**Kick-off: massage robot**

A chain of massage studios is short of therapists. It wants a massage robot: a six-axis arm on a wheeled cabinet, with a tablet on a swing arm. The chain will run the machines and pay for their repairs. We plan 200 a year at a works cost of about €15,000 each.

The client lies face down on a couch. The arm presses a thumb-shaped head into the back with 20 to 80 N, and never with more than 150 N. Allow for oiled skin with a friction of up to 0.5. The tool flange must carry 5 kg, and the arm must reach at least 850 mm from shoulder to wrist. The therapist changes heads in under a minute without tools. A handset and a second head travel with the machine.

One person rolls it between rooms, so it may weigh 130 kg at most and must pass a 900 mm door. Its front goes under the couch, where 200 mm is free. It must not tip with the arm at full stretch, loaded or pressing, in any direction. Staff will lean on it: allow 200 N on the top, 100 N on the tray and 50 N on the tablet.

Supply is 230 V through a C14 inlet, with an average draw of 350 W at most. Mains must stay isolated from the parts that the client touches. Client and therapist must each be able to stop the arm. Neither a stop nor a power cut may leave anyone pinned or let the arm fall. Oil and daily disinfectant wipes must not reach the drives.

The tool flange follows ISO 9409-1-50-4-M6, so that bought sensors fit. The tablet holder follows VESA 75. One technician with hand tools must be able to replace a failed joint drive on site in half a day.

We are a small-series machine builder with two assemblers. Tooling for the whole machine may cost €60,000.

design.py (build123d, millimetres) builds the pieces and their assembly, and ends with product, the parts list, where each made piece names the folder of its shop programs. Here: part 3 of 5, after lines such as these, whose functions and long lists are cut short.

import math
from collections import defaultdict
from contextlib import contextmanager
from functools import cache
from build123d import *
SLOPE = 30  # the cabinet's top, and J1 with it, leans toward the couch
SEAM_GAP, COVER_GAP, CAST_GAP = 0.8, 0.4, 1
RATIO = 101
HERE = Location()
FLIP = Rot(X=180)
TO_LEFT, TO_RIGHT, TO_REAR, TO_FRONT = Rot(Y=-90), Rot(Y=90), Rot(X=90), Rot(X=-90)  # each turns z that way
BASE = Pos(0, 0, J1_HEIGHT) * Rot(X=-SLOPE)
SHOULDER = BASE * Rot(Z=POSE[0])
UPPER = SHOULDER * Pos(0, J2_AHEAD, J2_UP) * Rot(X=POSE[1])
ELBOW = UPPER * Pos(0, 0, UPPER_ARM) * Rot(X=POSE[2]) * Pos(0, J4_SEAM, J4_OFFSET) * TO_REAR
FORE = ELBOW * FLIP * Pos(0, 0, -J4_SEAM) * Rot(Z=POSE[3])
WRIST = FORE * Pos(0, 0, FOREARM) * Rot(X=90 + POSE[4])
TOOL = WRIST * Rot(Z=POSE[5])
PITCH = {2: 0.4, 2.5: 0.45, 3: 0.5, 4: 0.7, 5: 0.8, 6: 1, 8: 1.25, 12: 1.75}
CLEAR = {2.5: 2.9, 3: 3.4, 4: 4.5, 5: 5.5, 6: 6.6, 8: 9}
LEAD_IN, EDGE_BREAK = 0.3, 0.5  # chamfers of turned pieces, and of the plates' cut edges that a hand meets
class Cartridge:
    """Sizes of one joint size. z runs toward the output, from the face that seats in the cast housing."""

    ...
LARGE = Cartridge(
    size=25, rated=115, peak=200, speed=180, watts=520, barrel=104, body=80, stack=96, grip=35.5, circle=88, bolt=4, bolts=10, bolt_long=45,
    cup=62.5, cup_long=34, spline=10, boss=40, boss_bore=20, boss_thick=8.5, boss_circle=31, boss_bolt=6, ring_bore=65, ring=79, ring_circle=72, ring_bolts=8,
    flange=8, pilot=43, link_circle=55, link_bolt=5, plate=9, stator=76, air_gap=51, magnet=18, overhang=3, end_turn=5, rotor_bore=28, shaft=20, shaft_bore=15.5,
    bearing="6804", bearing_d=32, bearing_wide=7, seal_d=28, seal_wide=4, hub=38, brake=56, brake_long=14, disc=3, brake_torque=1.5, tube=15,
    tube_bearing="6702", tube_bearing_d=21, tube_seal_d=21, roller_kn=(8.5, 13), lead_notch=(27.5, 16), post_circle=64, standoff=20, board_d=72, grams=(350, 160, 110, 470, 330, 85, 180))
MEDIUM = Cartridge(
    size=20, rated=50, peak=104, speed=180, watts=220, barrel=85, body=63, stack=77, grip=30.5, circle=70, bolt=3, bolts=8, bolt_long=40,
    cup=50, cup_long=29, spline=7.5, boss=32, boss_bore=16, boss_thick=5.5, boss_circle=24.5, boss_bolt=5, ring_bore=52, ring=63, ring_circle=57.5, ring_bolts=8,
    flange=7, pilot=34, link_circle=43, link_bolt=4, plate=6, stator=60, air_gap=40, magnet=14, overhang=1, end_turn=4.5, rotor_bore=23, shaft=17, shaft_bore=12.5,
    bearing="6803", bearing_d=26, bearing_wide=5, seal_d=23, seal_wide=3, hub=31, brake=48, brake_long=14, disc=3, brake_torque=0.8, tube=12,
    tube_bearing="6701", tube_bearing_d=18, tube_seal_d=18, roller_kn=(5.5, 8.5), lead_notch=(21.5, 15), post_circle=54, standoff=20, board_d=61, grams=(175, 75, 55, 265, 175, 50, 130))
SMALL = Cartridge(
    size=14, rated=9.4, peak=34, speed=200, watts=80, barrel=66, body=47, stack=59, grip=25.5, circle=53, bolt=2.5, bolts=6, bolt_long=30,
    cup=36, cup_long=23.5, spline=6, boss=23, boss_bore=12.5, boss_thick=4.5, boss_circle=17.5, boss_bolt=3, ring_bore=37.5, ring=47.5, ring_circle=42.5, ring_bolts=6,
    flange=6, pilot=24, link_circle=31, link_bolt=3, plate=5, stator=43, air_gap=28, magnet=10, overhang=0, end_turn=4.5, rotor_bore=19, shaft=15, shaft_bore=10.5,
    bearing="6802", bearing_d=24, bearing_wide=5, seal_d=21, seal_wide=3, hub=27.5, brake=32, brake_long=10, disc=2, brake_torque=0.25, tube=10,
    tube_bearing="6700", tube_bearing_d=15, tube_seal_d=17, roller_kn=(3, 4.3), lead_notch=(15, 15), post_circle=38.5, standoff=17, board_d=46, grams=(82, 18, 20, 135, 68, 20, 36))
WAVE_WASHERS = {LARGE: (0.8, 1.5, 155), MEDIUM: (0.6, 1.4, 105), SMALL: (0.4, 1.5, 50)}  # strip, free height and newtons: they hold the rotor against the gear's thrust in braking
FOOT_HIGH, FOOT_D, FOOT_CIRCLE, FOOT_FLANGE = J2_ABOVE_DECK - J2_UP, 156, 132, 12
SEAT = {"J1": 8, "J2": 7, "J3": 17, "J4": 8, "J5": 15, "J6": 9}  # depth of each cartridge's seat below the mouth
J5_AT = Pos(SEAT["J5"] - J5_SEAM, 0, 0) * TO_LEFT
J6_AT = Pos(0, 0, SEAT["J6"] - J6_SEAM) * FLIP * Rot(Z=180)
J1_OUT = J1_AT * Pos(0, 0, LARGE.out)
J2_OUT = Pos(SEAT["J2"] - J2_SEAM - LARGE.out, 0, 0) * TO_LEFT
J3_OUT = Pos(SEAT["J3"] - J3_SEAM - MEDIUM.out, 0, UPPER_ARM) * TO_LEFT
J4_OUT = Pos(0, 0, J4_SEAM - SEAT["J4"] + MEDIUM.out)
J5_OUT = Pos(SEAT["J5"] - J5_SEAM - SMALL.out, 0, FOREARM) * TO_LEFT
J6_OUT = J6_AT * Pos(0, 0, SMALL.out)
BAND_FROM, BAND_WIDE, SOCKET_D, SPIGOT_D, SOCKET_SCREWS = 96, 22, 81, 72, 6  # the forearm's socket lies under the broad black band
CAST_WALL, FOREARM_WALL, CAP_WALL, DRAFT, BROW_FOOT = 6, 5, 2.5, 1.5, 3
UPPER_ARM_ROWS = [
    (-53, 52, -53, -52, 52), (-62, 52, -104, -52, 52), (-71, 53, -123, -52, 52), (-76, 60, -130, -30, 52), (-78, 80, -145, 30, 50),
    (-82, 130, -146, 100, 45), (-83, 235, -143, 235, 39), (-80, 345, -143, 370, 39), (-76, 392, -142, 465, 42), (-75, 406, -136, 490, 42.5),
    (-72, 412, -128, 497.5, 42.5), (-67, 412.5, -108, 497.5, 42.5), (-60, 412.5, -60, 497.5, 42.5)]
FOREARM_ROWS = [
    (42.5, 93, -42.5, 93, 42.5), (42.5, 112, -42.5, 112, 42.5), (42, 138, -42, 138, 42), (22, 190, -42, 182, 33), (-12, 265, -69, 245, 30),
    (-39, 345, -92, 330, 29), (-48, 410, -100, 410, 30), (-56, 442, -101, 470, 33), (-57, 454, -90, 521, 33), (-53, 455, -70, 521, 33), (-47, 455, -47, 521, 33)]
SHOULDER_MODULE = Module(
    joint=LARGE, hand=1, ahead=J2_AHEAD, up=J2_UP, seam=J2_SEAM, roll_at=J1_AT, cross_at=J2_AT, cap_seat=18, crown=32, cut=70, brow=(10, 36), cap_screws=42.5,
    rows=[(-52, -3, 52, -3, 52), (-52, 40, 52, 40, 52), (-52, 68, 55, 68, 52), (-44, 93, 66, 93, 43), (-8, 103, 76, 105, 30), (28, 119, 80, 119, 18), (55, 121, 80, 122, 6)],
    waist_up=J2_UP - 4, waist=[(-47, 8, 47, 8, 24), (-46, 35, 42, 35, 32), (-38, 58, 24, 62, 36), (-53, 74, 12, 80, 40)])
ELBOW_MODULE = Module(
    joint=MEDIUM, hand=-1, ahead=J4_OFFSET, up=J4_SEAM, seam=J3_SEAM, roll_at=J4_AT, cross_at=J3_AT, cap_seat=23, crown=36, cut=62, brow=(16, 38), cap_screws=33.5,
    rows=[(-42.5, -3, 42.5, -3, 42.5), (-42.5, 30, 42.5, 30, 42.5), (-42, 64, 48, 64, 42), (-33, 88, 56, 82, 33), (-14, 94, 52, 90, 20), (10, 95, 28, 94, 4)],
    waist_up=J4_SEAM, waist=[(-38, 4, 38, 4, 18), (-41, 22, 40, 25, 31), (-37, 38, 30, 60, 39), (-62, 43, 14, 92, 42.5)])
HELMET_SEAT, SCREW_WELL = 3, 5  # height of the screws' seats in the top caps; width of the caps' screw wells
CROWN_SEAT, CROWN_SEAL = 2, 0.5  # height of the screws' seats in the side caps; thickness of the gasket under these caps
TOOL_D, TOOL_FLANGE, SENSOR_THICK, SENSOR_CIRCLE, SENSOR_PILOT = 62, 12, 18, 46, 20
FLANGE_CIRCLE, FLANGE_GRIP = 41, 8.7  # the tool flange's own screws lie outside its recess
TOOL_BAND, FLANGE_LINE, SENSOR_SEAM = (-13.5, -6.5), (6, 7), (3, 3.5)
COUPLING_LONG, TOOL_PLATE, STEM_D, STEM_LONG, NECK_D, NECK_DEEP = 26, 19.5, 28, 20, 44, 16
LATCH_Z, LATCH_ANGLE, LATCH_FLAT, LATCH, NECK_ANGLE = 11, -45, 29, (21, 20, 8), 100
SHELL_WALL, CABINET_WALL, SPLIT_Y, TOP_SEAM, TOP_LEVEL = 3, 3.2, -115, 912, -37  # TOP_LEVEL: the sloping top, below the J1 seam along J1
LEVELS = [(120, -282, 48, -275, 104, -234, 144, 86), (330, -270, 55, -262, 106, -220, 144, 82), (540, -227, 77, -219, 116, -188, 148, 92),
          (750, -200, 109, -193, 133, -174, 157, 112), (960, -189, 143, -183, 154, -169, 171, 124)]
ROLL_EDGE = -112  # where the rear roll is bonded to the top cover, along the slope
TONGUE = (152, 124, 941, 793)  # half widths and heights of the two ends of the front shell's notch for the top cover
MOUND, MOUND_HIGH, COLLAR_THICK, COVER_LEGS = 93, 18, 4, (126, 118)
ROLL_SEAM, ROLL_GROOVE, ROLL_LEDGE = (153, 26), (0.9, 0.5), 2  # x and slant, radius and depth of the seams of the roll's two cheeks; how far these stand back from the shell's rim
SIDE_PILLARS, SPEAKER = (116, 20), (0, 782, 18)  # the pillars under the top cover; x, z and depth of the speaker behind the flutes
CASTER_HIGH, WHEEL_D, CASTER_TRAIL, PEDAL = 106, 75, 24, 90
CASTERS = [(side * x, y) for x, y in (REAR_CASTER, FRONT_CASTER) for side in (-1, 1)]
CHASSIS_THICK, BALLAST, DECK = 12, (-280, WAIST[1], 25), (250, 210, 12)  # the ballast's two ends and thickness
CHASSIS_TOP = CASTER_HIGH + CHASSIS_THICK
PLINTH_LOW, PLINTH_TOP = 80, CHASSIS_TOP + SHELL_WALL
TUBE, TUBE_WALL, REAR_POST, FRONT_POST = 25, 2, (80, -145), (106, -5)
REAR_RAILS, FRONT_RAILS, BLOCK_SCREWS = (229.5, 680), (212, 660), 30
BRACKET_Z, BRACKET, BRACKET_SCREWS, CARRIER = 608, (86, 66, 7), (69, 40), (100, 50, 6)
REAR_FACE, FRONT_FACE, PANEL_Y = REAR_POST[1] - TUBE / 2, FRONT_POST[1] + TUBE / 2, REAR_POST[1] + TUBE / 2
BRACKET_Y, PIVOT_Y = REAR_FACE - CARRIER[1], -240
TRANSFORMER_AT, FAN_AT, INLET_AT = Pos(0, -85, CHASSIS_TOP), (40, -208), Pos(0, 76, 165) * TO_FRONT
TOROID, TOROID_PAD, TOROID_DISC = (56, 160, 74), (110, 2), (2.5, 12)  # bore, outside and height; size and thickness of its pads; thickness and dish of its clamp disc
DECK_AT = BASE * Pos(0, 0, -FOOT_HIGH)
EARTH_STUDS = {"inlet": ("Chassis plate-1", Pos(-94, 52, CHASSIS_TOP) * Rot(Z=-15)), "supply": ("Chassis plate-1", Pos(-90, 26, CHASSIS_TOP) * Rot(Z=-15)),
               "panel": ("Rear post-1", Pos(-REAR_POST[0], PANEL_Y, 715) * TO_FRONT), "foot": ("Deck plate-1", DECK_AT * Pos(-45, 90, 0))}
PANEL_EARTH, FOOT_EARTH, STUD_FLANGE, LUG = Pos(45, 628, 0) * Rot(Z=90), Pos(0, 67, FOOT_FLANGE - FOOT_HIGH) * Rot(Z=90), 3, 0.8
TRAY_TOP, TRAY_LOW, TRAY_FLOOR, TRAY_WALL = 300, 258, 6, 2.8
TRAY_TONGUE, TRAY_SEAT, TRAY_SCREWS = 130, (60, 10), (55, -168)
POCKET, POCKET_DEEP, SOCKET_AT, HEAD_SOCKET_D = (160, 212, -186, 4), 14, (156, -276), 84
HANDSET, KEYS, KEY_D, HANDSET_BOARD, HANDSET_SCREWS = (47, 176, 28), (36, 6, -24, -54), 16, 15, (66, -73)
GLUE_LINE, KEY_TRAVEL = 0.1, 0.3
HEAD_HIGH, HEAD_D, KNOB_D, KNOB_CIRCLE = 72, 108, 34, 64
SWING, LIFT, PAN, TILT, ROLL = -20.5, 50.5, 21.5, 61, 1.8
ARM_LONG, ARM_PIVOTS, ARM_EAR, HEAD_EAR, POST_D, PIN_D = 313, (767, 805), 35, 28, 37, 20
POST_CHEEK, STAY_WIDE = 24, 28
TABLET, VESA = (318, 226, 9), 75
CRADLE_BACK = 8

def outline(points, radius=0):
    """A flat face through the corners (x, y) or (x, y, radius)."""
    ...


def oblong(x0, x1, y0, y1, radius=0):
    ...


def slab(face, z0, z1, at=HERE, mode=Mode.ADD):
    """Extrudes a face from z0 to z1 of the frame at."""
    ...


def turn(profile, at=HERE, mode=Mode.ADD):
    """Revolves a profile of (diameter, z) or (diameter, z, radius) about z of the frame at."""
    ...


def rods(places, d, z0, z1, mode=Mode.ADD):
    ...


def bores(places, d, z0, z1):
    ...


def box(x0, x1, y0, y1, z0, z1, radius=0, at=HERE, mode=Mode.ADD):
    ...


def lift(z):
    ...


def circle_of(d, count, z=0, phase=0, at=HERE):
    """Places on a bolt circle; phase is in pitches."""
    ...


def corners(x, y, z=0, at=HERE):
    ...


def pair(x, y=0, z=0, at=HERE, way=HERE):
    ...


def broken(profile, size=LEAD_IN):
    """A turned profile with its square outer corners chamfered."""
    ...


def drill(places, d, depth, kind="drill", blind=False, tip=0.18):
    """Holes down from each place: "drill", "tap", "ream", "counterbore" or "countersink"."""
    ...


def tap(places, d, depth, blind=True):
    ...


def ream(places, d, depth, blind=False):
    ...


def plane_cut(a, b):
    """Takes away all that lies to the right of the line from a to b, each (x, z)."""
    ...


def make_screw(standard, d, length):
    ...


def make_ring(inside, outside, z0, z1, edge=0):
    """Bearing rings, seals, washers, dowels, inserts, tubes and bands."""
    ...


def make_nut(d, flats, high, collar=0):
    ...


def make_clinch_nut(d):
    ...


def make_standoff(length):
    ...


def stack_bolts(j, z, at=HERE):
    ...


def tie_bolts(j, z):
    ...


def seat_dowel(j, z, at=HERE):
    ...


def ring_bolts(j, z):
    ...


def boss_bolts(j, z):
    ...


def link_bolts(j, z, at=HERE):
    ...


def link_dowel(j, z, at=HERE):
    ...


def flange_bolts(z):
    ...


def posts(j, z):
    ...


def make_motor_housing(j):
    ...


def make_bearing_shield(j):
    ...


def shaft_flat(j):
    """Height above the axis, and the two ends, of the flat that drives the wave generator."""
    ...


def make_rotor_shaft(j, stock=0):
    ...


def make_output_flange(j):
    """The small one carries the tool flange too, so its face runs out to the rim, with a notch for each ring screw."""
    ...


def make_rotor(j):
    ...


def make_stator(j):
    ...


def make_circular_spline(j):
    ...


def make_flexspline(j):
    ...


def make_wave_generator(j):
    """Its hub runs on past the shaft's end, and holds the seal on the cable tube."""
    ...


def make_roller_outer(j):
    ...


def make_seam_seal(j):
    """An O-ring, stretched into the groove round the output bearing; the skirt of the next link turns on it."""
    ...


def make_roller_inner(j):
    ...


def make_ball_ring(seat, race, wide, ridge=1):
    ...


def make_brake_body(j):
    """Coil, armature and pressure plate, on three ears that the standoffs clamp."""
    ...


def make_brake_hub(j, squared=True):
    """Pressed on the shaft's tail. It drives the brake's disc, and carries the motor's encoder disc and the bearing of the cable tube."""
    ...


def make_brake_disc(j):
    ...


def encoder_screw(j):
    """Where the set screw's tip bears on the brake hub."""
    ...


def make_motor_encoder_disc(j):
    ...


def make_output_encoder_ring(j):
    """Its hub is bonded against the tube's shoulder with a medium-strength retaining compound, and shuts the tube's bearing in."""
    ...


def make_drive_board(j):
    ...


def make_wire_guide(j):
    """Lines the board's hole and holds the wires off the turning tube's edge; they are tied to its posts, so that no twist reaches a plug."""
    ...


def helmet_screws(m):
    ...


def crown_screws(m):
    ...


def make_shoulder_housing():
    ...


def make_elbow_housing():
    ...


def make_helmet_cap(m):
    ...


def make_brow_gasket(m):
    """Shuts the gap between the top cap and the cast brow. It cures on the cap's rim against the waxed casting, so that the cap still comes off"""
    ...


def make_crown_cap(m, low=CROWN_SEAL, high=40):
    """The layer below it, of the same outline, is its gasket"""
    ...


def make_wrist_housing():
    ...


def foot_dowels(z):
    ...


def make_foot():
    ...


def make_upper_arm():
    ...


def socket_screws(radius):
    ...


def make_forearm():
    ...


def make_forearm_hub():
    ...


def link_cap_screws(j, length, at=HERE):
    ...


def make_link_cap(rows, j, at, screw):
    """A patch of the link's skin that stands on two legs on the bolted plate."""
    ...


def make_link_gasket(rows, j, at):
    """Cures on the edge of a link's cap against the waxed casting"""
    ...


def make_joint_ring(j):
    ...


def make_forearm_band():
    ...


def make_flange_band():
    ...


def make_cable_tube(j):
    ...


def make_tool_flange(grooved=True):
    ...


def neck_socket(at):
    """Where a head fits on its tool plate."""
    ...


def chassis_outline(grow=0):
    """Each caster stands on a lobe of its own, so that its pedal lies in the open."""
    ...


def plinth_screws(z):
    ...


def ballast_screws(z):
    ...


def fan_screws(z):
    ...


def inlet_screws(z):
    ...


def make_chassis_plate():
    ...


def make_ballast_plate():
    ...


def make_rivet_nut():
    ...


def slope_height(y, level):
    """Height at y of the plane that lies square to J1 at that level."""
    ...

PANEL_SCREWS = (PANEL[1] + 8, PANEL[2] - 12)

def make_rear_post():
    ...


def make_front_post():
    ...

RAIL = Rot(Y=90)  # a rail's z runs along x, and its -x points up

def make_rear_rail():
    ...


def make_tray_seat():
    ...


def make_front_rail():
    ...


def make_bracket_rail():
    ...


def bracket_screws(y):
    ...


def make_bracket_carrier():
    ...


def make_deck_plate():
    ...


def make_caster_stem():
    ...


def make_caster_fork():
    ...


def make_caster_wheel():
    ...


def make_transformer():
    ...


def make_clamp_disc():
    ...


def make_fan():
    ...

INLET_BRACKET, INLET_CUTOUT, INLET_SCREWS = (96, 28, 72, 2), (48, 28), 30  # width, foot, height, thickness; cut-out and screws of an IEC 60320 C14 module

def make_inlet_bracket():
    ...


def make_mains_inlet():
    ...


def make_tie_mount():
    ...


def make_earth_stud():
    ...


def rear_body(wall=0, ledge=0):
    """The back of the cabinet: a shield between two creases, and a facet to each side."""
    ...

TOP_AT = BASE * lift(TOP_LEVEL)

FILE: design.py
def cover_outline():
    """The top cover's edge on the slope, a seam's width inside the front shell's notch."""
    wide, narrow, high, low = TONGUE
    rise = math.sin(math.radians(SLOPE))
    half = lambda y: narrow + (wide - narrow) * (TOP_AT.position.Z - y * rise - low) / (high - low) - 1.5 * SEAM_GAP
    nose = (TOP_AT.position.Z - low - SEAM_GAP) / rise
    return [(-half(ROLL_EDGE), ROLL_EDGE, 0), (half(ROLL_EDGE), ROLL_EDGE, 0), (half(nose), nose, 18), (-half(nose), nose, 18)]


def mound_section(z, wall=0):
    plan = ((-0.45, -1), (0.45, -1), (1, -0.8), (1, 0.8), (0.45, 1), (-0.45, 1), (-1, 0.8), (-1, -0.8))
    foot = outline([(a * MOUND, b * MOUND) for a, b in plan], 24).outer_wire()
    return lift(z - wall) * Face(foot.offset_2d(0.1 - 0.4 * z - 0.68 * wall))


def mound_form(wall=0):
    with BuildPart() as mound:
        loft([mound_section(z, wall) for z in (0, MOUND_HIGH)])
        fillet(mound.edges().group_by(Axis.Z)[-1], 5 - wall)
    return mound.part


def collar_screws(z):
    return pair(COVER_LEGS[0] / 2, COVER_LEGS[1] / 2, MOUND_HIGH + z)


def make_foot_collar():
    """Half of the mound's lid. The arm's foot and its bolts pass the hole under it."""
    with BuildPart() as collar:
        loft([mound_section(MOUND_HIGH + z) for z in (0, COLLAR_THICK)])
        fillet(collar.edges().group_by(Axis.Z)[-1], 3)
        box(-MOUND, MOUND, -MOUND, COVER_GAP / 2, 0, 2 * MOUND_HIGH, mode=Mode.SUBTRACT)
        bores([HERE], LARGE.barrel + 1.2, 0, 2 * MOUND_HIGH)
        for place in collar_screws(COLLAR_THICK):
            turn([(0, 0), (9.4, 0), (CLEAR[4], -2.45), (CLEAR[4], -COLLAR_THICK), (0, -COLLAR_THICK)], place, Mode.SUBTRACT)
    return collar.part


def make_foot_seal():
    """A bead of silicone round the arm's foot and between the collar's halves"""
    with BuildPart() as seal:
        loft([mound_section(MOUND_HIGH + z) for z in (0, COLLAR_THICK)])
        fillet(seal.edges().group_by(Axis.Z)[-1], 3)
        box(-MOUND, MOUND, -COVER_GAP / 2, COVER_GAP / 2, 0, 2 * MOUND_HIGH, mode=Mode.INTERSECT)
        rods([HERE], LARGE.barrel + 1.2, MOUND_HIGH, MOUND_HIGH + COLLAR_THICK)
        bores([HERE], LARGE.barrel, 0, 2 * MOUND_HIGH)
    return seal.part


def make_top_cover():
    with BuildPart() as cover:
        slab(outline(cover_outline()), -SHELL_WALL, 0)
        add(mound_form())
        add(mound_form(SHELL_WALL), mode=Mode.SUBTRACT)
        box(-200, 200, -30, 30, -20, 0, at=Pos(0, cover_outline()[2][1], -0.6) * Rot(X=SLOPE), mode=Mode.SUBTRACT)
        bores([HERE], FOOT_D + 2, 0, MOUND_HIGH)
        bores(corners(*COVER_LEGS), 5, 0, MOUND_HIGH)
    return cover.part

def cheek_seam(skin):
    """The seam of the roll's right cheek. It is a round groove with its centre on the given skin, so that its lips stay blunt all the way round the corner."""
    plane = Plane(TOP_AT * Pos(ROLL_SEAM[0], 0, 0) * Rot(Y=ROLL_SEAM[1]) * TO_RIGHT)
    edges = (skin & Face.make_rect(600, 600, plane)).edges()
    line = Wire(edges.sort_by(Axis.Z)[1:].sort_by(Axis.Y)[:-1])
    return Solid.make_loft([Wire.make_circle(ROLL_GROOVE[0], Plane(line @ (k / 32), x_dir=plane.z_dir.cross(line % (k / 32)), z_dir=line % (k / 32))) for k in range(33)])


def make_top_roll():
    def roll(wall):
        back = LEVELS[-1][1] + wall
        profile = outline([(back - 9, TOP_SEAM - 18), (SPLIT_Y + 9, TOP_SEAM - 18), (SPLIT_Y + 9, slope_height(SPLIT_Y + 9, TOP_LEVEL - wall)),
                           (back + 11, slope_height(back + 11, TOP_LEVEL - wall), 26 - wall)])
        with BuildPart() as body:
            slab(profile, -200, 200, Location(Plane.YZ))
            add(rear_body(wall, ROLL_LEDGE), mode=Mode.INTERSECT)
        return body.part

    with BuildPart() as cover:
        add(roll(0))
        groove = cheek_seam(roll(ROLL_GROOVE[1] - ROLL_GROOVE[0]))
        add([groove, groove.mirror(Plane.YZ)], mode=Mode.SUBTRACT)
        add(roll(CAP_WALL), mode=Mode.SUBTRACT)
        box(-200, 200, -300, SPLIT_Y - COVER_GAP, TOP_SEAM + SEAM_GAP, 1000, mode=Mode.INTERSECT)
        box(-140, 140, ROLL_EDGE - 6, ROLL_EDGE + 14, -SHELL_WALL - CAP_WALL, -1, at=TOP_AT)
        box(-149, 149, ROLL_EDGE, 0, -SHELL_WALL, 5, at=TOP_AT, mode=Mode.SUBTRACT)
    return cover.part


LEG_D, PILLAR_LONG = 12, FOOT_HIGH + TOP_LEVEL - SHELL_WALL
LEG_LONG = PILLAR_LONG + MOUND_HIGH


def make_cover_leg():
    with BuildPart() as leg:
        rods([HERE], LEG_D, 0, LEG_LONG)
        drill([FLIP, lift(LEG_LONG)], 5, 11, blind=True)
    return leg.part


def make_cover_pillar():
    """Carries a leaning hand down to the deck."""
    with BuildPart() as pillar:
        rods([HERE], LEG_D, 0, PILLAR_LONG)
    return pillar.part


def plinth_form(wall=0, low=PLINTH_LOW):
    with BuildPart() as form:
        loft([lift(z) * chassis_outline(8 - wall + (PLINTH_TOP - z) * 0.08) for z in (low, PLINTH_TOP - wall)])
        fillet(form.edges().group_by(Axis.Z)[-1], 8 - wall)
    return form.part


def plinth_opening():
    return outline([(-72, -250), (72, -250), (128, -172), (130, 20), (112, 79), (-112, 79), (-130, 20), (-128, -172)], 8)


def make_plinth_cover():
    with BuildPart() as cover:
        add(plinth_form())
        add(plinth_form(SHELL_WALL), mode=Mode.SUBTRACT)
        slab(plinth_opening(), CHASSIS_TOP - 1, PLINTH_TOP, mode=Mode.SUBTRACT)
        drill(plinth_screws(PLINTH_TOP), 7, SHELL_WALL)
    return cover.part


# ---------------------------------------------------------------- tray, handset and spare head
def tray_outline(inset=0):
    right = [(226, -345, 75), (226, 0, 50), (196, 36, 24), (146.5, 30, 22), (146.5, -135, 200), (116, -232, 70), (56, -285, 60)]
    face = outline(right + [(-x, y, r) for x, y, r in right[::-1]])
    return Face(face.outer_wire().offset_2d(-inset)) if inset else face


def tray_form(wall=0, low=TRAY_LOW):
    x0, x1, y0, y1 = POCKET
    half, floor, grow = (x1 - x0) / 2 + 0.88 * wall, TRAY_TOP - POCKET_DEEP - wall, 0.75 * wall
    with BuildPart() as form:
        extrude(lift(low) * tray_outline(wall + (low - TRAY_LOW) * math.tan(math.radians(3))), TRAY_TOP - wall - low, dir=(0, 0, 1), taper=3)
        for at in pair((x0 + x1) / 2):
            sections = [(floor, half - 2, y0 + 2, y1 - 4, 6), (floor + POCKET_DEEP + 1, half, y0 - 26, y1, 8)]
            loft([at * lift(z) * oblong(-x, x, back - wall / 4, front + grow, r + grow) for z, x, back, front, r in sections], mode=Mode.SUBTRACT)
            loft([at * lift(floor + z) * oblong(-7 - g, 7 + g, -112 - g, -84 + g, 2 + g) for z, g in ((-2, wall / 3), (0, wall / 3 + 2.5))], mode=Mode.SUBTRACT)
        fillet(form.edges().group_by(Axis.Z)[-1], 4 - wall)
    return form.part


def tray_sockets():
    with BuildSketch(mode=Mode.PRIVATE) as sockets:
        with Locations(*pair(*SOCKET_AT)):
            Circle(HEAD_SOCKET_D / 2)
            with Locations((0, HEAD_SOCKET_D / 2 - 6)):
                Circle(16)
    return sockets.sketch.faces()


def make_tray():
    with BuildPart() as tray:
        add(tray_form())
        add(tray_form(TRAY_WALL), mode=Mode.SUBTRACT)
        for face in tray_sockets():
            slab(face, TRAY_TOP - 5, TRAY_TOP, mode=Mode.SUBTRACT)
    return tray.part


def make_tray_floor():
    with BuildPart() as floor:
        slab(tray_outline(), -TRAY_FLOOR, 0)
        box(-TRAY_TONGUE / 2, TRAY_TONGUE / 2, -300, REAR_POST[1] + 10, -TRAY_FLOOR, 0, 4)
        fillet(floor.edges().filter_by(Axis.Z).filter_by(lambda edge: abs(abs(edge.center().X) - TRAY_TONGUE / 2) < 0.01).group_by(Axis.Y)[0], 2)  # the tongue's roots
        bores(pair(*SOCKET_AT), TOOL_D + 5, -TRAY_FLOOR, 0)
        chamfer(floor.edges().filter_by(Plane.XY), EDGE_BREAK)
        drill(pair(*TRAY_SCREWS), 6, TRAY_FLOOR)
    return floor.part


def along_handset(places, z=0):
    return [Pos(0, y, z) for y in places]


def handset_plan(inset=0):
    return oblong(inset - HANDSET[0] / 2, HANDSET[0] / 2 - inset, inset - HANDSET[1] / 2, HANDSET[1] / 2 - inset, 17 - inset)


def make_handset_top():
    high, board = HANDSET[2], HANDSET_BOARD + Cartridge.board_thick
    with BuildPart() as top:
        slab(handset_plan(), 3, high)
        fillet(top.edges().group_by(Axis.Z)[-1], 5)
        slab(handset_plan(2.5), 3, high - 3, mode=Mode.SUBTRACT)
        rods(along_handset(HANDSET_SCREWS), 7, board, high - 2)
        bores(along_handset(HANDSET_SCREWS), 2.3, board, high - 2)
        bores(along_handset(KEYS), KEY_D + 0.7, 3, high)
    return top.part


def make_handset_base():
    with BuildPart() as base:
        slab(handset_plan(), 0, 2.8)
        slab(handset_plan(2.8), 2.8, 6)
        slab(handset_plan(4.6), 2.8, 6, mode=Mode.SUBTRACT)
        for place in along_handset(HANDSET_SCREWS):
            turn([(0, 2), (10, 2), (10, 13), (7, HANDSET_BOARD), (0, HANDSET_BOARD)], place)
        bores(along_handset(HANDSET_SCREWS), 3.3, 0, HANDSET_BOARD)
        bores(along_handset(HANDSET_SCREWS), 6.2, 0, 11)
    return base.part


def make_handset_key():
    with BuildPart() as key:
        turn([(0, -1), (3.8, -1), (3.8, -4), (6, -4), (6, -1.8), (KEY_D + 3, -1.8), (KEY_D + 3, -0.6), (KEY_D, -0.6), (KEY_D, 5, 1), (0, 5)])
    return key.part


def make_key_switch():
    with BuildPart() as switch:
        box(-3, 3, -3, 3, 0, 3.5)
        bores([HERE], 3.6, 2, 3.5)
        bores([HERE], 4.6, 1.5 - KEY_TRAVEL, 2.5)
    return switch.part


def make_key_stem():
    with BuildPart() as stem:
        turn([(0, 1.5), (4.5, 1.5), (4.5, 2.5), (3.5, 2.5), (3.5, 7.4), (0, 7.4)])
    return stem.part


def make_handset_board():
    with BuildPart() as board:
        slab(handset_plan(5), 0, Cartridge.board_thick)
        bores(along_handset(HANDSET_SCREWS), 3.2, 0, Cartridge.board_thick)
    return board.part


def make_spare_head_body():
    z0, z1 = TOOL_PLATE, TOOL_PLATE + HEAD_HIGH
    with BuildPart() as body:
        turn([(0, z0), (TOOL_D, z0), (TOOL_D + 2, z0 + 15), (HEAD_SOCKET_D - 2, z0 + 18), (HEAD_SOCKET_D - 2, z0 + 24), (HEAD_SOCKET_D + 8, z0 + 24), (HEAD_D, z0 + 48, 30),
              (HEAD_D, z1, 9), (0, z1)])
        neck_socket(Rot(Z=-NECK_ANGLE))
        drill(circle_of(KNOB_CIRCLE, 5, z1), 8.2, 9, blind=True)
    return body.part


def make_head_knob():
    with BuildPart() as knob:
        turn([(0, -8), (7, -8), (8, -7.5), (8, 0), (KNOB_D, 0), (KNOB_D, 17, 13), (0, 17)])
    return knob.part


# ---------------------------------------------------------------- swing arm, cradle and tablet
BRACKET_TOP = BRACKET_Z + BRACKET[1] / 2
SET_SCREW = Pos(0, PIVOT_Y - 17, 12) * TO_REAR


def bracket_outline():
    half, face = BRACKET[0] / 2, BRACKET_Y - BRACKET[2]
    right = [(half, BRACKET_Y), (half, face, 1.5), (17, face, 8.5), (17, PIVOT_Y - 17, 16.99)]
    return outline(right + [(-x, *rest) for x, *rest in right[::-1]])


def make_swing_bracket():
    with BuildPart() as bracket:
        slab(bracket_outline(), -BRACKET[1] / 2, BRACKET[1] / 2)
        ream([Pos(0, PIVOT_Y, BRACKET[1] / 2)], PIN_D, BRACKET[1])
        drill(bracket_screws(BRACKET_Y - BRACKET[2]), CLEAR[6], BRACKET[2])
        tap([SET_SCREW], 8, 9, blind=False)
    return bracket.part


def arm_ear(x0, x1, pins):
    """The blade that both links are pinned to."""
    low, high = ARM_PIVOTS
    slab(outline([(x0, low - 44 * (x1 > x0) - 8), (x1, low - 24, 18) if x1 > x0 else (x1, low - 10, 9), (x1, high + 9, 8), (x0, high - 6)]), -9, 9, TO_REAR)
    bores([Pos(pins, 0, z) * TO_REAR for z in ARM_PIVOTS], 8.1, -9, 9)


def make_swing_post():
    with BuildPart() as post:
        turn([(0, BRACKET_TOP - 56), (PIN_D - 2, BRACKET_TOP - 56), (PIN_D - 0.06, BRACKET_TOP - 55), (PIN_D - 0.06, BRACKET_TOP + 25), (POST_D, BRACKET_TOP + 25),
              (POST_D, ARM_PIVOTS[1] + 20), (0, ARM_PIVOTS[1] + 20)])
        slab(outline([(0, ARM_PIVOTS[0] - 66), (POST_CHEEK, ARM_PIVOTS[0] - 44), (POST_CHEEK, ARM_PIVOTS[1] + 25), (0, ARM_PIVOTS[1] + 25)]), -POST_D / 2, POST_D / 2, TO_REAR)
        plane_cut((19, ARM_PIVOTS[1] + 15), (-19, ARM_PIVOTS[1] - 25))
        fillet(post.faces().sort_by(Axis.Z)[-1].edges().sort_by(Axis.X)[:-1], 2.4)
        arm_ear(12, ARM_EAR + 9, ARM_EAR)
        box(0, 16, -4.5, 4.5, ARM_PIVOTS[1] - 14, ARM_PIVOTS[1] + 20, 4.4, mode=Mode.SUBTRACT)  # the gas spring's adjuster
    return post.part


def make_swing_upper_link():
    with BuildPart() as link:
        slab(outline([(9, 20, 4), (-14, 1, 10), (16, -34, 10), (ARM_LONG - 70, -34, 10), (ARM_LONG + 5, -9, 6), (ARM_LONG + 5, 20, 12)]), -20, 20, TO_REAR)
        chamfer(link.edges().group_by(Axis.Y)[0] + link.edges().group_by(Axis.Y)[-1], 2.4)
        box(-20, ARM_LONG + 20, -16.5, 16.5, -50, 15, mode=Mode.SUBTRACT)
        for y in (-20, 19.2):
            box(-20, ARM_LONG + 20, y, y + 0.8, 7, 8, mode=Mode.SUBTRACT)  # the seam of its top cover
        for x in (0, ARM_LONG):
            turn([(0, -17), (10, -17), (10, -9.1), (8, -9.1), (8, 9.1), (10, 9.1), (10, 17), (0, 17)], Pos(x, 0, 0) * TO_REAR)
    return link.part


def stay_screws():
    return [side * lift(STAY_WIDE / 2) for side in (TO_REAR, TO_FRONT)]


def make_swing_lower_link():
    half = STAY_WIDE / 2
    with BuildPart() as link:
        slab(outline([(22, 10, 6), (-10, 10, 9.9), (-10, -7.5, 9.9), (34, -22, 20), (ARM_LONG - 85, -22, 20), (ARM_LONG + 7, -6, 6), (ARM_LONG + 7, 9, 6), (ARM_LONG - 88, -7, 20),
                      (46, -7, 20)]), -half, half, TO_REAR)
        box(-30, 48, -9.1, 9.1, -40, 30, mode=Mode.SUBTRACT)
        box(ARM_LONG - 48, ARM_LONG + 30, -9.1, 9.1, -40, 30, mode=Mode.SUBTRACT)
        rods([Pos(x, 0, 0) * TO_REAR for x in (0, ARM_LONG)], 8, -half, half)
        bores(stay_screws(), 5, -10, 0)
        box(40, 46, -half, half, -30, -18.5, mode=Mode.SUBTRACT)  # a finger notch for the cable cover
    return link.part


def make_swing_head():
    top = ARM_PIVOTS[1] - 4
    with BuildPart() as head:
        arm_ear(HEAD_EAR - 8, -9, 0)
        bores([Pos(HEAD_EAR, 0, 0)], 30, top, top + 20)
        turn([(0, ARM_PIVOTS[0] - 10), (26, ARM_PIVOTS[0] - 10, 4), (26, top), (12.1, top), (12.1, top - 20), (16.2, top - 20), (16.2, top - 24), (0, top - 24)], Pos(HEAD_EAR, 0, 0))
    return head.part


def make_swing_knuckle():
    with BuildPart() as knuckle:
        turn([(0, -23.8), (15.8, -23.8), (15.8, -20.05), (12, -20.05), (12, 0), (26, 0), (26, 6), (0, 6)])
        box(-10, 10, 5, 34, -9, 9, 4, Location(Plane.YZ))
        bores([lift(24) * TO_RIGHT], 8.1, -9, 9)
    return knuckle.part


def make_swing_plate():
    with BuildPart() as plate:
        box(-46, 46, -46, 46, 21, 24, 8, Rot(Z=ROLL))
        for x in (-13, 9):
            box(-10, 10, -10, 23, x, x + 4, 6, Location(Plane.YZ))
        rods([TO_RIGHT], 8, -15, 15)
        bores(corners(VESA, VESA, at=Rot(Z=ROLL)), CLEAR[4], 21, 24)
    return plate.part


def make_cradle():
    """Two side jaws and a bottom lip, on a VESA 75 back."""
    x, y, face = TABLET[0] / 2 + 0.8, TABLET[1] / 2, CRADLE_BACK + TABLET[2] + 0.5
    with BuildPart() as cradle:
        box(-50, 50, -50, 50, 0, CRADLE_BACK, 12)
        box(-x - 3, x + 3, -25, 11, 2, CRADLE_BACK)
        box(-22, 22, -y - 3, 0, 2, CRADLE_BACK)
        for side in (-1, 1):
            box(side * (x - 10), side * (x + 5), -26, 12, 2, face + 3, 5)
        slab(outline([(-62, -y - 6, 3), (62, -y - 6, 3), (58, 7 - y, 7), (-58, 7 - y, 7)]), 2, face + 3)
        box(-x, x, -y, y, CRADLE_BACK, face, mode=Mode.SUBTRACT)
        bores(corners(VESA, VESA), 5, 0, CRADLE_BACK)
    return cradle.part


def make_tablet():
    x, y, thick = TABLET[0] / 2, TABLET[1] / 2, TABLET[2]
    with BuildPart() as tablet:
        box(-x, x, -y, y, 0, thick, 11)
        fillet(tablet.edges().group_by(Axis.Z)[-1], 1.2)
        box(18 - x, x - 18, 19 - y, y - 17, thick - 0.8, thick, mode=Mode.SUBTRACT)
        box(x - 30, x - 16, y, y + 0.8, 3, 6)
    return tablet.part


def make_tablet_screen():
    x, y, thick = TABLET[0] / 2, TABLET[1] / 2, TABLET[2]
    with BuildPart() as screen:
        box(18 - x, x - 18, 19 - y, y - 17, thick - 0.8, thick)
    return screen.part


def make_pivot_collar():
    with BuildPart() as collar:
        turn(broken([(PIN_D + 0.2, 0), (28, 0), (28, 14), (POST_D, 14), (POST_D, 25), (PIN_D + 0.2, 25)], 0.5))
    return collar.part


# ---------------------------------------------------------------- pieces, places and order of assembly
PIECES, SHAPES, PLACES, BODIES, JOINS = {}, {}, defaultdict(list), defaultdict(list, cart=[]), []
STEPS = [[]]  # the order, and above it the groups that are being built
JOINTS, STOPS, SPRINGS, COUPLES, DRIVES, CARTRIDGES = [], [], [], [], [], {}
OUTPUTS = {"J1": BASE * J1_OUT, "J2": UPPER * J2_OUT, "J3": UPPER * J3_OUT, "J4": FORE * J4_OUT, "J5": FORE * J5_OUT, "J6": TOOL * J6_OUT}
UP, DOWN, REAR, FRONT = HERE, FLIP, TO_REAR, TO_FRONT
WHITE, BLACK, GREY, SILVER, STEEL = "#e9e9e4 paint", "#121316 paint", "#8d9094 paint", "aluminium", "steel"
ALU, CAST_ALU, MILD, C45, STAINLESS = "aluminium 6061-T6", "aluminium A356", "mild steel S235", "steel C45", "stainless steel 304"


def point(place):
    return [round(v, 4) for v in place.position]


def way(place):
    return [round(v, 7) for v in Plane(place).z_dir]


def threads(places, d, z0, z1, male=False):
    return [{"male": male, "d": d, "pitch": PITCH.get(d, 1), "from": point(p * lift(z0)), "to": point(p * lift(z1))} for p in places]


def made(name, shape, material, finish, **words):
    PIECES[name], SHAPES[name] = {"folder": name.lower().replace(" ", "_"), "material": material, "finish": finish, **words}, shape
    return name


def bought(name, shape, what, grams=None, finish=STEEL, material="steel", **words):
    PIECES[name], SHAPES[name] = {"bought": what, **({"grams": grams, "finish": finish, "material": material} if grams else {}), **words}, shape
    return name


def place_copy(piece, body, place):
    PLACES[piece].append(place)
    BODIES[body].append(f"{piece}-{len(PLACES[piece])}")
    return BODIES[body][-1]


def fit(piece, body, place, side=None, travel=40, **joins):
    """Puts a copy, or a list of like copies, coming from the z of side; joins are given as glue=copy, press=copy and so on."""
    copies = [place_copy(piece, body, p) for p in (place if isinstance(place, list) else [place])]
    step(copies, side, travel)
    JOINS.extend([copy, other, kind] for copy in copies for kind, others in joins.items() for other in (others if isinstance(others, list) else [others]))
    return copies if isinstance(place, list) else copies[0]


def step(copies, side=None, travel=40):
    STEPS[-1].append({"put": list(copies), **({"from": way(side), "travel": travel} if side is not None else {})})


def fit_unit(parts, place, side=None, travel=40):
    """Puts the parts of one bought unit together, each (piece, body) or (piece, body, a place of its own)."""
    copies = [place_copy(*(*part, place)[:3]) for part in parts]
    step(copies, side, travel)
    return copies


@contextmanager
def group(name, side=None, travel=100):
    STEPS.append([])
    yield
    steps = STEPS.pop()
    STEPS[-1].append({"group": name, "steps": steps})
    step(["@" + name], side, travel)


def screw(body, places, d, length, standard="ISO4762", reach=8):
    kind = {"ISO4762": "Cap", "ISO7380": "Button", "ISO10642": "Countersunk", "ISO4026": "Set", "TAPPING": "Tapping"}[standard]
    size = f"{'M' * (standard != 'TAPPING')}{d:g}x{length:g}"
    piece, sides = bought(f"{kind} screw {size}", make_screw(standard, d, length), f"{standard} {size}"), defaultdict(list)
    if standard in ("ISO7380", "ISO4026"):
        PIECES[piece]["finish"] = "zinc steel"
    for place in places:
        sides[tuple(round(v, 3) for v in way(place))].append(place)
    for same in sides.values():
        fit(piece, body, same, same[0], length + reach)


def dowel(body, places, d, length, into):
    fit(bought(f"Dowel {d}x{length}", make_ring(0, d, 0, length, LEAD_IN), f"ISO2338 {d}x{length}"), body, places, places[0], length + 5, press=into)


def inserts(body, places, into):
    fit(bought("Insert M4", make_ring(4, 5, -8, 0), "INSERT M4x8"), body, places, places[0], 15, press=into)


def rivet_nuts(places, into):
    nut = bought("Rivet nut M5", make_rivet_nut(), "countersunk blind rivet nut M5", 2, "zinc steel", threads=threads([HERE], 5, 0, -9))
    fit(nut, "cart", places, places[0], 15, crimp=into)


def clinch_nuts(places, d, into):
    fit(bought(f"Clinch nut M{d}", make_clinch_nut(d), f"CLINCH M{d}"), "cart", places, places[0], 10, press=into)


def washers(places, d, thick):
    fit(bought(f"Washer M{d}", make_ring(d + 0.4, 2 * d, 0, thick), f"ISO7089 M{d}"), "cart", places, places[0])
    return [place * lift(thick) for place in places]


def lock_washer(place):
    """On the ring terminal of an earth wire, whose seat is masked against the coat."""
    washer = bought("Serrated washer M5", make_ring(5.3, 10, 0, 0.6), "serrated lock washer DIN 6798 A 5.3", 0.3, "zinc steel", "spring steel")
    fit(washer, "cart", place * lift(LUG), place, 20)
    return place * lift(LUG + 0.6)


def earth_nut(place):
    fit(bought("Earth nut", make_nut(5, 8, 4.7, 1.5), "ISO7040 M5"), "cart", lock_washer(place), place, 20)


def earth_seat(name):
    return EARTH_STUDS[name][1] * lift(STUD_FLANGE)


def hinge(name, on, moves, place, **words):
    JOINTS.append({"name": name, "type": "hinge", "on": on, "moves": moves, "at": point(place), "axis": way(place), **words})


def within(at, places):
    return [at * place for place in places]


@cache
def cartridge_pieces(j):
    # The barrels are slimmer than catalogue gear units, so gear and roller bearing are ordered with this arm's flanges round the toothing of their size
    n, (stator, rotor, cam, bearing, spline, cup, brake) = j.size, j.grams
    motor = f"frameless torque motor {j.stator} x {j.magnet}, 48 V {j.watts} W, {j.rated / RATIO / 0.7:.2f} N m rated, {j.peak / RATIO / 0.7:.2f} N m peak"
    gear = f"strain wave reducer size {n}, ratio {RATIO}, high-torque cup type with hollow cam, flange to order"
    roller = f"sealed crossed roller bearing {j.ring_bore:g} x {j.stack} with bolting flanges, the gear maker's for size {n}, C {j.roller_kn[0]:g} kN, C0 {j.roller_kn[1]:g} kN"
    holding = f"spring-applied brake {j.brake} x {j.brake_long}, {j.brake_torque} N m, 48 V"
    made(f"Motor housing {n}", make_motor_housing(j), C45, "blackened steel")
    made(f"Bearing shield {n}", make_bearing_shield(j), C45, "blackened steel")
    made(f"Rotor shaft {n}", make_rotor_shaft(j), "alloy steel 42CrMo4", STEEL)
    made(f"Output flange {n}", make_output_flange(j), C45, "blackened steel")
    made(f"Cable tube {n}", make_cable_tube(j), STAINLESS, "stainless steel")
    made(f"Brake hub {n}", make_brake_hub(j), C45, "blackened steel")
    made(f"Drive board {n}", make_drive_board(j), "FR4", "green plastic")
    made(f"Wire guide {n}", make_wire_guide(j), "PA12", "white plastic")
    bought(f"Stator {n}", make_stator(j), motor, stator, "copper")
    bought(f"Rotor {n}", make_rotor(j), motor, rotor)
    bought(f"Wave generator {n}", make_wave_generator(j), gear, cam)
    bought(f"Flexspline {n}", make_flexspline(j), gear, cup, threads=threads(boss_bolts(j, j.ring_front - j.spigot), j.boss_bolt, 0, -j.boss_thick))
    bought(f"Circular spline {n}", make_circular_spline(j), gear, spline)
    bought(f"Output bearing outer {n}", make_roller_outer(j), roller, round(0.52 * bearing))
    bought(f"Output bearing inner {n}", make_roller_inner(j), roller, round(0.48 * bearing), threads=threads(ring_bolts(j, j.ring_front), j.bolt, 0, -j.ring_deep))
    bought(f"Bearing {j.bearing} inner", make_ball_ring(j.shaft, j.race, j.bearing_wide), f"BEARING {j.bearing}")
    bought(f"Bearing {j.bearing} outer", make_ball_ring(j.bearing_d, j.race + 0.06, j.bearing_wide), f"BEARING {j.bearing}")
    strip, free, newtons = WAVE_WASHERS[j]
    wave = f"bearing preload wave washer {j.bearing_d}, three waves, {strip} thick, free height {free}, {newtons} N as fitted, drawn flat"
    bought(f"Wave washer {n}", make_ring(j.bearing_d - 4.5, j.bearing_d - 0.6, 0, 1), wave, 1, material="spring steel")
    bought(f"Shaft seal {n}", make_ring(j.shaft, j.seal_d, 0, j.seal_wide, LEAD_IN), f"radial shaft seal {j.shaft} x {j.seal_d} x {j.seal_wide}", 2, "black rubber", "rubber NBR")
    bought(f"Brake {n}", make_brake_body(j), holding, brake)
    bought(f"Brake disc {n}", make_brake_disc(j), holding, round(j.brake ** 2 * j.disc / 800), "brown plastic")
    grating = f"reflective absolute code disc {j.code_disc} on an aluminium hub"
    bought(f"Motor encoder disc {n}", make_motor_encoder_disc(j), grating, 7, SILVER, "aluminium", threads=threads([encoder_screw(j)], 2, 7, 0))
    bought(f"Output encoder ring {n}", make_output_encoder_ring(j), f"reflective absolute code disc {j.code_ring} on a steel hub", 5)
    slim = f"sealed thin-section ball bearing {j.tube_bearing}, {j.tube} x {j.tube_bearing_d} x {j.tube_bearing_wide}"
    for ring, seat, race in (("inner", j.tube, j.tube + 2), ("outer", j.tube_bearing_d, j.tube + 2.06)):
        bought(f"Bearing {j.tube_bearing} {ring}", make_ball_ring(seat, race, j.tube_bearing_wide, 0.6), slim, round(seat ** 2 / 190, 1))
    lip = f"radial shaft seal {j.tube} x {j.tube_seal_d} x {j.tube_seal_wide}"
    bought(f"Tube seal {n}", make_ring(j.tube, j.tube_seal_d, 0, j.tube_seal_wide, LEAD_IN), lip, 1, "black rubber", "rubber NBR")
    bought(f"Seam seal {n}", make_seam_seal(j), f"ORING {j.skirt - 3}x{j.cord}")
    bought(f"Standoff {j.standoff}", make_standoff(j.standoff), f"hex standoff M2.5 x {j.standoff}, male and female", 2, "brass", "brass",
           threads=threads([HERE], j.post, 0, -6, True) + threads([lift(j.standoff)], j.post, 0, -7))


def build_cartridge(name, j, at, case, output, casting):
    """One joint: case is the body that holds its motor, output the body on its flange.
    Its screws are class 12.9 and go in with thread locker; liquid gasket on the stack's faces keeps the grease in."""
    cartridge_pieces(j)
    n, rotor, back, turned = j.size, f"{name} rotor", at * FLIP, OUTPUTS[name] * lift(-j.out)
    rings = [(f"Bearing {j.bearing} inner", rotor), (f"Bearing {j.bearing} outer", case)]
    dowel(case, seat_dowel(j, -5, at), j.dowel, 8, casting)
    with group(f"{name} cartridge", at, 100):
        housing = fit(f"Motor housing {n}", case, at)
        stator = fit(f"Stator {n}", case, at, at, glue=housing)
        fit(f"Wave washer {n}", case, at * lift(j.floor - j.bearing_wide - 1), at, 50)
        with group(f"{name} shaft", at, 70):
            shaft = fit(f"Rotor shaft {n}", rotor, at)
            magnets = fit(f"Rotor {n}", rotor, at, at, 50, glue=shaft)
            front_rings = fit_unit(rings, at * lift(j.front_bearing), at)
            rear_rings = fit_unit(rings, at * lift(j.floor - j.bearing_wide), back)
        with group(f"{name} hub", back, 40):  # it goes on with the shaft standing on its nose and the ram on the hub's rim, so that no force passes any balls
            hub = fit(f"Brake hub {n}", rotor, at)
            steady = fit_unit([(f"Bearing {j.tube_bearing} inner", output), (f"Bearing {j.tube_bearing} outer", rotor)], at * lift(j.hub_back), back)
        shield = fit(f"Bearing shield {n}", case, at, at)
        fit(f"Shaft seal {n}", case, at * lift(j.seal_back), at, press=shield)
        cam = fit(f"Wave generator {n}", rotor, at, at)
        fit(f"Tube seal {n}", rotor, at * lift(shaft_flat(j)[2] + 0.5), at, press=cam)  # it keeps the gear's grease out of the hollow shaft
        cup, _ = fit_unit([(f"Flexspline {n}", output, turned), (f"Circular spline {n}", case)], at, at)
        fit_unit([(f"Output bearing inner {n}", output, turned), (f"Output bearing outer {n}", case)], at, at)
        screw(case, within(at, tie_bolts(j, j.grip)), j.tie_bolt, j.grip - 0.5)
        with group(f"{name} flange", at, 40):  # the dowel is pressed in while the flange lies on the anvil
            flange = fit(f"Output flange {n}", output, turned)
            dowel(output, link_dowel(j, j.out - 4, turned), j.dowel, 6, flange)
        screw(output, within(turned, ring_bolts(j, j.rim)), j.bolt, 10 if j is LARGE else 8)
        screw(output, within(turned, boss_bolts(j, j.out + j.pilot_high)), j.boss_bolt, j.spigot + j.flange + j.pilot_high + j.boss_thick)
        tube = fit(f"Cable tube {n}", output, at, back, 120, glue=flange)
        brake, _ = fit_unit([(f"Brake {n}", case), (f"Brake disc {n}", rotor)], at, back)
        fit(f"Motor encoder disc {n}", rotor, at, back)
        screw(rotor, [at * encoder_screw(j) * lift(6)], 2, 6, "ISO4026")  # with this slackened, the disc draws the output's ring off, and the brake comes out
        fit(f"Output encoder ring {n}", output, at, back, glue=tube)
        fit(f"Standoff {j.standoff}", case, within(at, posts(j, j.rear - j.ear)), back)
        with group(f"{name} board", back, 40):
            board = fit(f"Drive board {n}", case, at * lift(j.board) * FLIP)
            guide = fit(f"Wire guide {n}", case, at * lift(j.board) * FLIP, back, glue=board)
        screw(case, within(at, posts(j, j.board - j.board_thick)), j.post, 6)
    screw(case, stack_bolts(j, j.grip, at), j.bolt, j.bolt_long)
    fit(f"Seam seal {n}", case, at * lift(j.groove))
    STEPS[-1][-1]["in_place"] = "opened"
    JOINS.extend([[front_rings[0], shaft, "press"], [rear_rings[0], shaft, "press"], [hub, shaft, "press"], [steady[1], hub, "press"]])
    JOINS.append([cam, shaft, "glue"])  # the shaft's flat drives the cam; retaining compound keeps it on, and seals its seat
    on, moves, axis = (output, case, back) if name in ("J1", "J3", "J5") else (case, output, at)
    # Each joint alone turns a full turn both ways; the controller keeps J2, J3 and J5 short of where the arm would meet itself or the cabinet.
    hinge(name, on, moves, Pos(point(at * lift((j.spline_front + j.grip) / 2))) * Rot(*axis.orientation), range=[-360, 360])
    hinge(rotor, case, rotor, at * lift(j.magnet_front))
    COUPLES.append({"follows": rotor, "drive": name, "ratio": -RATIO, "between": [cam, cup], "unit": True})
    DRIVES.append({"joint": name, "by": [stator, magnets], "rated": j.rated, "peak": j.peak, "speed": j.speed, "brake": True})
    CARTRIDGES[name] = dict(j=j, at=at, stator=stator, brake=brake, board=board, guide=guide)


def build_module(name, shape, m, at, body, roll, cross):
    casting = fit(made(name, shape, CAST_ALU, WHITE), body, at)
    build_cartridge(roll[0], m.joint, at * m.roll_at, body, roll[1], casting)
    build_cartridge(cross[0], m.joint, at * m.cross_at, body, cross[1], casting)


def close_module(title, m, at, body):
    with group(f"{title.lower()} top", at, 60):
        cap = fit(made(f"{title} top cap", make_helmet_cap(m), "PA12", BLACK), body, at)
        fit(bought(f"{title} cap gasket", make_brow_gasket(m), "form-in-place gasket of polyurethane sealant", 0.5, "black rubber", "rubber"), body, at, glue=cap)
        STEPS[-1][-1]["in_place"] = "poured"
    screw(body, [at * p * lift(HELMET_SEAT) for p in helmet_screws(m)], 2.5, 8)
    with group(f"{title.lower()} side", at * m.cross, 40):
        cap = fit(made(f"{title} side cap", make_crown_cap(m), "PA12", BLACK), body, at * m.cross)
        what = f"self-adhesive nitrile gasket {CROWN_SEAL} thick, cut to shape"
        gasket = bought(f"{title} side gasket", make_crown_cap(m, 0, CROWN_SEAL), what, 0.5, "black rubber", "rubber NBR")
        fit(gasket, body, at * m.cross, at * m.cross * FLIP, 15, glue=cap)
    screw(body, [at * p * lift(CROWN_SEAT) for p in crown_screws(m)], 2.5, 6)


def close_link(name, body, frame, rows, j, at, length):
    with group(name.lower(), frame * at, 60):
        cap = fit(made(name, make_link_cap(rows, j, at, length), "PA12", BLACK), body, frame * at)
        gasket = bought(f"{name} gasket", make_link_gasket(rows, j, at), "form-in-place gasket of polyurethane sealant", 0.5, "black rubber", "rubber")
        fit(gasket, body, frame * at, glue=cap)
        STEPS[-1][-1]["in_place"] = "poured"
    screw(body, link_cap_screws(j, length, frame * at), 3, length)


def bolt_link(body, j, at, reach=8):
    screw(body, link_bolts(j, j.plate, at), j.link_bolt, j.plate + j.flange - 1, reach=reach)

LINK_CAPS = {"Upper arm lower cap": (UPPER_ARM_ROWS, LARGE, J2_OUT, 20), "Upper arm upper cap": (UPPER_ARM_ROWS, MEDIUM, J3_OUT, 40), "Forearm cap": (FOREARM_ROWS, SMALL, J5_OUT, 20)}
# What each tie mount sticks to, and its face, with x along the cable
TIE_MOUNTS = {
    "power": ("Front rail-2", Plane((-4, FRONT_FACE - TUBE, FRONT_RAILS[1]), (0, 0, 1), (0, -1, 0))),
    "bus": ("Front rail-2", Plane((14, FRONT_FACE - TUBE, FRONT_RAILS[1]), (0, 0, 1), (0, -1, 0))),
    "video": ("Front rail-2", Plane((40, FRONT_FACE - TUBE, FRONT_RAILS[1]), (0, 0, 1), (0, -1, 0))),
    "inlet": ("Front rail-1", Plane((-8, FRONT_FACE, FRONT_RAILS[0]), (0, 0, 1), (0, 1, 0))),
    "mains": ("Front rail-1", Plane((-58, FRONT_FACE, FRONT_RAILS[0]), (0, 0, 1), (0, 1, 0))),
    "fan 1": ("Rear rail-1", Plane((-20, REAR_POST[1], REAR_RAILS[0] - TUBE / 2), (1, 1, 0), (0, 0, -1))),
    "fan 2": ("Rear rail-1", Plane((42, REAR_POST[1], REAR_RAILS[0] - TUBE / 2), (0, 1, 0), (0, 0, -1))),
    "button low": ("Rear post-2", Plane((REAR_POST[0], REAR_FACE, 470), (0, 0, 1), (0, -1, 0))),
    "button high": ("Rear post-2", Plane((REAR_POST[0] + TUBE / 2, REAR_POST[1], 615), (0, 0, 1), (1, 0, 0))),
    "speaker": ("Rear post-2", Plane((REAR_POST[0] + TUBE / 2, REAR_POST[1], 715), (0, 0, 1), (1, 0, 0)))}


def build_chassis():
    chassis = fit(made("Chassis plate", make_chassis_plate(), MILD, GREY), "cart", HERE)
    rear = fit(made("Rear post", make_rear_post(), MILD, GREY), "cart", pair(*REAR_POST), UP, weld=chassis)
    front = fit(made("Front post", make_front_post(), MILD, GREY), "cart", pair(*FRONT_POST), UP, weld=chassis)
    rear_rails = fit(made("Rear rail", make_rear_rail(), MILD, GREY), "cart", [Pos(0, REAR_POST[1], z) * RAIL for z in REAR_RAILS], REAR, weld=rear)
    fit(made("Tray seat", make_tray_seat(), MILD, GREY), "cart", lift(TRAY_LOW - TRAY_FLOOR), REAR, weld=[rear_rails[0], *rear])
    front_rails = fit(made("Front rail", make_front_rail(), MILD, GREY), "cart", [Pos(0, FRONT_POST[1], z) * RAIL for z in FRONT_RAILS], FRONT, weld=front)
    rail = fit(made("Bracket rail", make_bracket_rail(), MILD, GREY), "cart", Pos(0, REAR_POST[1], BRACKET_Z) * RAIL, REAR, weld=rear)
    fit(made("Bracket carrier", make_bracket_carrier(), MILD, GREY), "cart", Pos(0, REAR_FACE - CARRIER[1] / 2, BRACKET_Z), REAR, weld=rail)
    deck = fit(made("Deck plate", make_deck_plate(), MILD, GREY), "cart", DECK_AT, BASE, weld=rear + front)
    stud = bought("Earth stud", make_earth_stud(), "weld stud M5 with contact flange, for earthing", 5, "copper", threads=threads([lift(STUD_FLANGE)], 5, 0, 10, True))
    for host, place in EARTH_STUDS.values():
        fit(stud, "cart", place, place, 20, weld=host)
    for post, at in zip(rear, pair(REAR_POST[0], PANEL_Y)):
        rivet_nuts([at * lift(z) * TO_FRONT for z in PANEL_SCREWS], post)
    for rail, z in zip(front_rails, FRONT_RAILS):
        rivet_nuts(pair(BLOCK_SCREWS, FRONT_FACE, z, way=TO_FRONT), rail)
    for host, face in TIE_MOUNTS.values():
        fit(bought("Tie mount", make_tie_mount(), "self-adhesive cable tie mount 13 x 13", 0.4, "white plastic", "PA6"), "cart", Location(face), Location(face), 15, glue=host)
    fit(made("Ballast plate", make_ballast_plate(), MILD, GREY), "cart", lift(CASTER_HIGH - BALLAST[2]), DOWN)
    screw("cart", washers([p * FLIP for p in ballast_screws(CASTER_HIGH - BALLAST[2])], 8, 1.6), 8, 35)
    caster = "swivel caster 75 mm with brake, M12 stem, 75 kg"
    bought("Caster stem", make_caster_stem(), caster, 50, threads=threads([HERE], 12, 0, CHASSIS_THICK - 0.5, True))
    bought("Caster fork", make_caster_fork(), caster, 220, "zinc steel")
    bought("Caster wheel", make_caster_wheel(), caster, 130, "light grey plastic", "PA6")
    for k, (x, y) in enumerate(CASTERS, 1):
        at, axle = Pos(x, y, CASTER_HIGH), Pos(x, y - CASTER_TRAIL, WHEEL_D / 2) * TO_RIGHT
        step([place_copy("Caster stem", "cart", at), place_copy("Caster fork", f"caster {k}", at), place_copy("Caster wheel", f"wheel {k}", axle)], DOWN)
        hinge(f"caster {k}", "cart", f"caster {k}", at * lift(-9))
        hinge(f"wheel {k}", f"caster {k}", f"wheel {k}", axle)
    (across, thick), toroid = TOROID_PAD, "toroidal isolating transformer 230 V to 230 V 1000 VA with thermal fuse"
    pad = bought("Transformer pad", make_ring(TOROID[0], across, 0, thick), f"rubber mounting pad {across} for a toroid", 18, "black rubber", "rubber NBR")
    top = TRANSFORMER_AT * lift(TOROID[2] + 2 * thick)
    fit(pad, "cart", TRANSFORMER_AT, UP)
    fit(bought("Isolating transformer", make_transformer(), toroid, 7400, "black plastic"), "cart", TRANSFORMER_AT * lift(thick), FRONT, 200)
    fit(pad, "cart", top * lift(-thick), FRONT, 200)
    fit(bought("Transformer disc", make_clamp_disc(), f"dished steel clamp disc {across} for a toroid", 185, "zinc steel"), "cart", top)
    STEPS[-1][-1]["path"] = [[0, 0, 14], [0, 10, 0], [200, 0, 0]]
    screw("cart", washers([top * lift(TOROID_DISC[0] - TOROID_DISC[1])], 8, 1.6), 8, 80)  # 4 N m, with thread locker
    fit(bought("Fan", make_fan(), "axial fan 60 x 25, 24 V 2 W", 55, "black plastic", "PBT-GF30"), "cart", pair(*FAN_AT, CHASSIS_TOP), UP)
    screw("cart", fan_screws(CHASSIS_TOP + 25), 4, 30)
    fit(made("Plinth cover", make_plinth_cover(), "ABS", WHITE), "cart", HERE, UP, 780)
    screw("cart", plinth_screws(PLINTH_TOP), 5, 10, "ISO7380")
    with group("inlet bracket", UP, 40):
        bracket = fit(made("Inlet bracket", make_inlet_bracket(), "galvanised steel DX51D", "zinc steel"), "cart", HERE)
        clinch_nuts(pair(INLET_SCREWS, 0, -INLET_BRACKET[3], INLET_AT, FLIP), 3, bracket)
    screw("cart", inlet_screws(CHASSIS_TOP + INLET_BRACKET[3]), 5, 10, "ISO7380")
    inlet = "IEC C14 mains inlet 230 V with two-pole switch, fuses T6.3A and filter"
    fit(bought("Mains inlet", make_mains_inlet(), inlet, 70, "black plastic", "PA6 V0"), "cart", INLET_AT, FRONT)
    screw("cart", pair(INLET_SCREWS, 0, 2, INLET_AT), 3, 6, "ISO7380")
    dowel("cart", within(DECK_AT, foot_dowels(-10)), 6, 16, deck)
    legs = [p * FLIP for p in corners(*COVER_LEGS, 0, DECK_AT)]
    with group("top", BASE, 160):
        cover = fit(made("Top cover", make_top_cover(), "ABS V0", WHITE), "cart", TOP_AT)
        fit(made("Top roll", make_top_roll(), "PA12", WHITE), "cart", HERE, BASE * REAR, glue=cover)
        made("Cover leg", make_cover_leg(), "ABS", "white plastic")
        for k, leg in enumerate(legs, 1):
            with group(f"leg {k}", leg, 40):
                rod = fit("Cover leg", "cart", leg * FLIP)
                for place in (leg, leg * FLIP * lift(LEG_LONG)):
                    inserts("cart", [place], rod)
            JOINS.append([rod, cover, "glue"])
        fit(made("Cover pillar", make_cover_pillar(), "ABS", "white plastic"), "cart", pair(*SIDE_PILLARS, 0, DECK_AT), BASE * FLIP, glue=cover)
    screw("cart", [p * lift(DECK[2]) for p in legs], 4, 20, reach=40)


def build_arm():
    fit(made("Foot", make_foot(), ALU, WHITE), "cart", BASE)
    with group("shoulder module", BASE, 70):
        build_module("Shoulder housing", make_shoulder_housing(), SHOULDER_MODULE, SHOULDER, "shoulder", ("J1", "cart"), ("J2", "upper arm"))
    bolt_link("cart", LARGE, BASE * J1_OUT, 130)
    fit(made("Upper arm", make_upper_arm(), CAST_ALU, WHITE), "upper arm", UPPER, UPPER * J2_OUT, 70)
    bolt_link("upper arm", LARGE, UPPER * J2_OUT)
    with group("elbow module", UPPER * J3_OUT * FLIP, 60):
        build_module("Elbow housing", make_elbow_housing(), ELBOW_MODULE, ELBOW, "elbow", ("J4", "forearm"), ("J3", "upper arm"))
    bolt_link("upper arm", MEDIUM, UPPER * J3_OUT)
    fit(made("Elbow ring", make_joint_ring(MEDIUM), "ABS", "black plastic"), "elbow", ELBOW * FLIP, FORE, 60, glue="Elbow housing-1")
    fit(made("Forearm hub", make_forearm_hub(), ALU, WHITE), "forearm", FORE, FORE, 50)
    bolt_link("forearm", MEDIUM, FORE * J4_OUT)
    with group("wired forearm", FORE, 40):
        fit(made("Forearm", make_forearm(), CAST_ALU, WHITE), "forearm", FORE)
    screw("forearm", within(FORE, socket_screws(SOCKET_D / 2 - 0.32)), 4, 12, "ISO10642")
    fit(made("Forearm band", make_forearm_band(), "silicone", "black rubber"), "forearm", FORE * lift(BAND_FROM + 0.2))
    STEPS[-1][-1]["in_place"] = "opened"  # it is stretched over the arm into its groove
    with group("wrist module", FORE * J5_OUT * FLIP, 50):
        housing = fit(made("Wrist housing", make_wrist_housing(), CAST_ALU, WHITE), "wrist", WRIST)
        made("Wrist ring", make_joint_ring(SMALL), "ABS", "black plastic")
        for name, at, output in (("J6", WRIST * J6_AT, "tool"), ("J5", WRIST * J5_AT, "forearm")):
            build_cartridge(name, SMALL, at, "wrist", output, housing)
            fit("Wrist ring", "wrist", at * lift(SEAT[name]), at, glue=housing)
    bolt_link("forearm", SMALL, FORE * J5_OUT)
    fit(made("Tool flange", make_tool_flange(), ALU, SILVER), "tool", TOOL * J6_OUT, TOOL * J6_OUT)
    screw("tool", within(TOOL * J6_OUT, flange_bolts(FLANGE_GRIP)), SMALL.link_bolt, 14)
    fit(made("Flange band", make_flange_band(), "silicone", "black rubber"), "tool", TOOL * J6_OUT * lift(TOOL_BAND[0]))
    STEPS[-1][-1]["in_place"] = "opened"
